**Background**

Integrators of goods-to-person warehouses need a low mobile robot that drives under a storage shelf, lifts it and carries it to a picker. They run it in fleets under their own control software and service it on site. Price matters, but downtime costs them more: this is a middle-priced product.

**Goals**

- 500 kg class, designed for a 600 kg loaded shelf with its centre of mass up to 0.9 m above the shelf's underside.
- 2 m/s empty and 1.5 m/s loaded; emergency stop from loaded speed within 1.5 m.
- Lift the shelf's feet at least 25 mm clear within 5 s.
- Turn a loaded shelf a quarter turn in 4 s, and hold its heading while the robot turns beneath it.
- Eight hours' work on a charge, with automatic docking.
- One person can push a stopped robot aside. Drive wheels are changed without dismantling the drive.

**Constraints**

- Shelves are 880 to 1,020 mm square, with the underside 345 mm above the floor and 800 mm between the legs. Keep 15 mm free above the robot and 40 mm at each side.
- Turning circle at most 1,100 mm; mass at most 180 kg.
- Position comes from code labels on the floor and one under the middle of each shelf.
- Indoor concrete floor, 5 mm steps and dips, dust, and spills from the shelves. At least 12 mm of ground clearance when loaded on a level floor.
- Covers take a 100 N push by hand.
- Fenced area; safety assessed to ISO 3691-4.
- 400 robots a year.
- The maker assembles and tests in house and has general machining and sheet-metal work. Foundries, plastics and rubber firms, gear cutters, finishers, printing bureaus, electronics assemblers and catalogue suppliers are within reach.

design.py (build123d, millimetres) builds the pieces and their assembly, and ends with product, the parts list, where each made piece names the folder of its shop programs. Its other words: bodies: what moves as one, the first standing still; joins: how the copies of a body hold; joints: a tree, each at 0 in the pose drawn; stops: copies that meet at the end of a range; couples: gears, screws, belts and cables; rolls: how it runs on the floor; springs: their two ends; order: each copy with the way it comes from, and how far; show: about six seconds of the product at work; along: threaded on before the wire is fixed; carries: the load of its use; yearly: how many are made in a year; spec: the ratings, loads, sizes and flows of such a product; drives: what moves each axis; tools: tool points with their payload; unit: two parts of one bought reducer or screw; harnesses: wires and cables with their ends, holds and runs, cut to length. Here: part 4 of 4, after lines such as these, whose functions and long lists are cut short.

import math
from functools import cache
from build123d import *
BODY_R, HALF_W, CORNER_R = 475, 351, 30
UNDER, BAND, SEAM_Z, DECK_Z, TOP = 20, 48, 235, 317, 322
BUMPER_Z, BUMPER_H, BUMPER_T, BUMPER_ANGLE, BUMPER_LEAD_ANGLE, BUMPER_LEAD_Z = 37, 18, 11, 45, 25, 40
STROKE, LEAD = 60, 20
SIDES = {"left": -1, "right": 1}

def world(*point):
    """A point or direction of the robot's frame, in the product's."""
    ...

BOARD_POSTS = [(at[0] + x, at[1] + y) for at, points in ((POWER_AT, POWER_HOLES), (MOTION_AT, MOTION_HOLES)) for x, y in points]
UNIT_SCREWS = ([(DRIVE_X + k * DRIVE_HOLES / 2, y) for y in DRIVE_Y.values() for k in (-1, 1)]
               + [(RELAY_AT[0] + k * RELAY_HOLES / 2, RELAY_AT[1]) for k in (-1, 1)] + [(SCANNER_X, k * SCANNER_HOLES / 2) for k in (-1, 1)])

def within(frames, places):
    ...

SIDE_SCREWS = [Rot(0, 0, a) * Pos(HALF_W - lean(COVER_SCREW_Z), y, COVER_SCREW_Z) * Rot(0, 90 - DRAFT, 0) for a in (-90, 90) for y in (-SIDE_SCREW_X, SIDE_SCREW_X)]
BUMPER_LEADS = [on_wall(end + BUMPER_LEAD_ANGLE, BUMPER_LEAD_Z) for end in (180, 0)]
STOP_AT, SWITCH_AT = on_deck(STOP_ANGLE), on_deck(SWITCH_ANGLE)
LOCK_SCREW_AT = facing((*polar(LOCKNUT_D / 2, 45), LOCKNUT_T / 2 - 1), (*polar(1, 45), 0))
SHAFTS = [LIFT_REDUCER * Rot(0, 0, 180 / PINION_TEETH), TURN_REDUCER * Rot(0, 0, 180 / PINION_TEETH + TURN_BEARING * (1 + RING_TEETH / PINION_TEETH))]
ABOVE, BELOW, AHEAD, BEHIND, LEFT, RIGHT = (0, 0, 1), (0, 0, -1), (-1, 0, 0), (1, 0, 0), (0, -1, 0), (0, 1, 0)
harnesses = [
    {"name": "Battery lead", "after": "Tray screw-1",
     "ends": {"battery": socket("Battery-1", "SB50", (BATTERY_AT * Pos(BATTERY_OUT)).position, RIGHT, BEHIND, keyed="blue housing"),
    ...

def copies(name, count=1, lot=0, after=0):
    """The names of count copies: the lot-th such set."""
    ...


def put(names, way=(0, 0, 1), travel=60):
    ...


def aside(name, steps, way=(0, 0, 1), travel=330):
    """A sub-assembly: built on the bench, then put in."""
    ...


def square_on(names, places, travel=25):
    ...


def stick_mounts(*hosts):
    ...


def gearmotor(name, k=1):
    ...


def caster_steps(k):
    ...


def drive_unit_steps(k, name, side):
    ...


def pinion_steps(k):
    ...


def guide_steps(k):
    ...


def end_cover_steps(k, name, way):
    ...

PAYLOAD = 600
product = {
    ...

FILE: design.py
    "harnesses": harnesses,
    "order": [
        {"put": ["Chassis-1"]},
        *[step for k in range(4) for step in caster_steps(k)],
        *stick_mounts("Chassis-1"), put(copies("Suspension rod", 6)), put(copies("Rod screw", 6), BELOW), put(copies("Buffer", 4), travel=200),
        *[step for k, (name, side) in enumerate(SIDES.items()) for step in drive_unit_steps(k, name, side)],
        put("Lift column-1", travel=220), put("Grommet-1", BEHIND, 20), put(copies("Column screw", 8), travel=200),
        put(copies("Mast dowel", 2), BELOW),
        *aside("cameras", [put("Camera mast-1"), *stick_mounts("Camera mast-1"), put(["Floor camera-1", "Shelf camera-1"], BEHIND), put(copies("Camera screw", 4), AHEAD, 110)], BELOW),
        put(copies("Mast screw", 2), BELOW),
        *aside("lift drive", [put("Gear hub-1"), put("Motor plate-1", BELOW), put(["Lift bearing inner ring-1", "Lift bearing outer ring-1"], BELOW), put("Round nut-1", BELOW),
                              *square_on(["Lock screw-1"], [LOCK_SCREW_AT]), put(gearmotor("Lift"), BELOW), put(copies("Reducer screw", 4)), put("Key-1", Plane(SHAFTS[0]).x_dir, 10), *pinion_steps(1)]),
        put(copies("Motor plate screw", 8)), *[step for k in range(4) for step in guide_steps(k)],
        put("Lift gear-1", travel=100), put(["Ball nut-1", "Ball screw-1"], travel=200), put(copies("Gear screw", 8), travel=100),
        put("Sensor bracket-1", travel=230), put(copies("Bracket screw", 2), travel=230),
        put(copies("Proximity sensor", 2), BEHIND, 45), put(["Sensor nut-1", "Sensor nut-3"], BEHIND, 20), put(["Sensor nut-2", "Sensor nut-4"], AHEAD, 30),
        *aside("lift plate", [put("Lift plate-1"), put("Proximity sensor-3", BELOW), put("Sensor nut-5", BELOW), put("Sensor flag-1", BELOW), put(copies("Flag screw", 2), BELOW, 150),
                              put(gearmotor("Turn"), BELOW), put(copies("Reducer screw", 4, 1)), put("Key-2", Plane(SHAFTS[1]).x_dir, 10), *stick_mounts(*gearmotor("Turn"))]),
        put(copies("Lift plate screw", 12)), *aside("slewing bearing", [put(["Slewing inner ring-1", "Slewing gear ring-1"]), put(copies("Slewing dowel", 2), BELOW)], travel=60),
        put(copies("Slewing screw", 12)), *pinion_steps(2),
        put("Pinion guard-1"), put(copies("Guard screw", 2)),
        put(copies("Contactor", 2)), put(copies("Contactor screw", 4), travel=90), put("Bus bar-1"), put(copies("Pole screw", 4)),
        *aside("charging contacts", [put("Charging block-1"), put(copies("Charging strip", 3), BEHIND), put(copies("Contact bush", 6), AHEAD), put(copies("Strip screw", 6), AHEAD)]),
        put(copies("Block screw", 2), BELOW),
        put("Bumper-1", Plane(BUMPER_LEADS[0]).z_dir), put("Bumper-2", Plane(BUMPER_LEADS[1]).z_dir),
        put("Battery mat-1", travel=300), put("Battery-1", travel=300), *stick_mounts("Battery-1"),
        {"group": "battery strap", "steps": [put("Battery strap-1"), put(copies("Standoff", 4, after=len(BOARD_POSTS)) + copies("Foam pad", 2), BELOW, 200), *stick_mounts("Battery strap-1")]},
        {"put": ["@battery strap"], "path": [world(0, 0, 195), world(40, 0, 0), world(0, 0, 100)]}, put(copies("Strap screw", 4), travel=150),
        put("Computer-1"), put(copies("Board screw", 4, after=len(BOARD_POSTS))), put(copies("Tray spacer", 6)),
        *aside("electronics", [put("Electronics tray-1"), put(copies("Standoff", len(BOARD_POSTS)) + copies("Clinch nut", len(UNIT_SCREWS)), BELOW), *stick_mounts("Electronics tray-1"),
                               put(["Power board-1", "Motion board-1"]), put(copies("Board screw", len(BOARD_POSTS))),
                               put([*copies("Servo drive", 4), "Safety relay-1", "Obstacle sensor-1"]), put(copies("Unit screw", len(UNIT_SCREWS)), travel=90)]),
        put(copies("Tray screw", 6), travel=100),
        *aside("top cover", [put("Top cover-1"), *square_on(["Stop button-1", "Key switch-1"], [STOP_AT, SWITCH_AT], 60),
                             *square_on(["Stop button nut-1", "Key switch nut-1"], within([STOP_AT, SWITCH_AT], [Rot(180, 0, 0)]), 60)]),
        *square_on(copies("Cover screw", 4), SIDE_SCREWS), *end_cover_steps(0, "Nose", AHEAD), *end_cover_steps(1, "Tail", BEHIND),
        *aside("load plate", [put("Load plate-1"), put("Load ring-1"), put(copies("Ring screw", 8))], travel=40), put(copies("Plate screw", 8)),
    ],
    "show": [
        {"light": True, "seconds": 0.3}, {"move": {"roll": 500}, "seconds": 1.3}, {"move": {"lift": STROKE}, "seconds": 3}, {"move": {"turntable": 90}, "seconds": 1.5},
        {"move": {"roll": 0}, "seconds": 1.3}, {"move": {"lift": 0}, "seconds": 3},
    ],
    "spec": {"size": [2 * (BODY_R + BUMPER_T), 2 * HALF_W, TOP], "grams": 146000, "volts": 51.2, "run_hours": 8,
             "loads": [{"on": "Load ring-1", "newtons": round(PAYLOAD * 9.81), "way": list(BELOW)}, {"joint": "turntable", "newton_metres": 70},
                       {"on": "Stop button-1", "newtons": 150, "way": world(-Plane(STOP_AT).z_dir)}]},
}
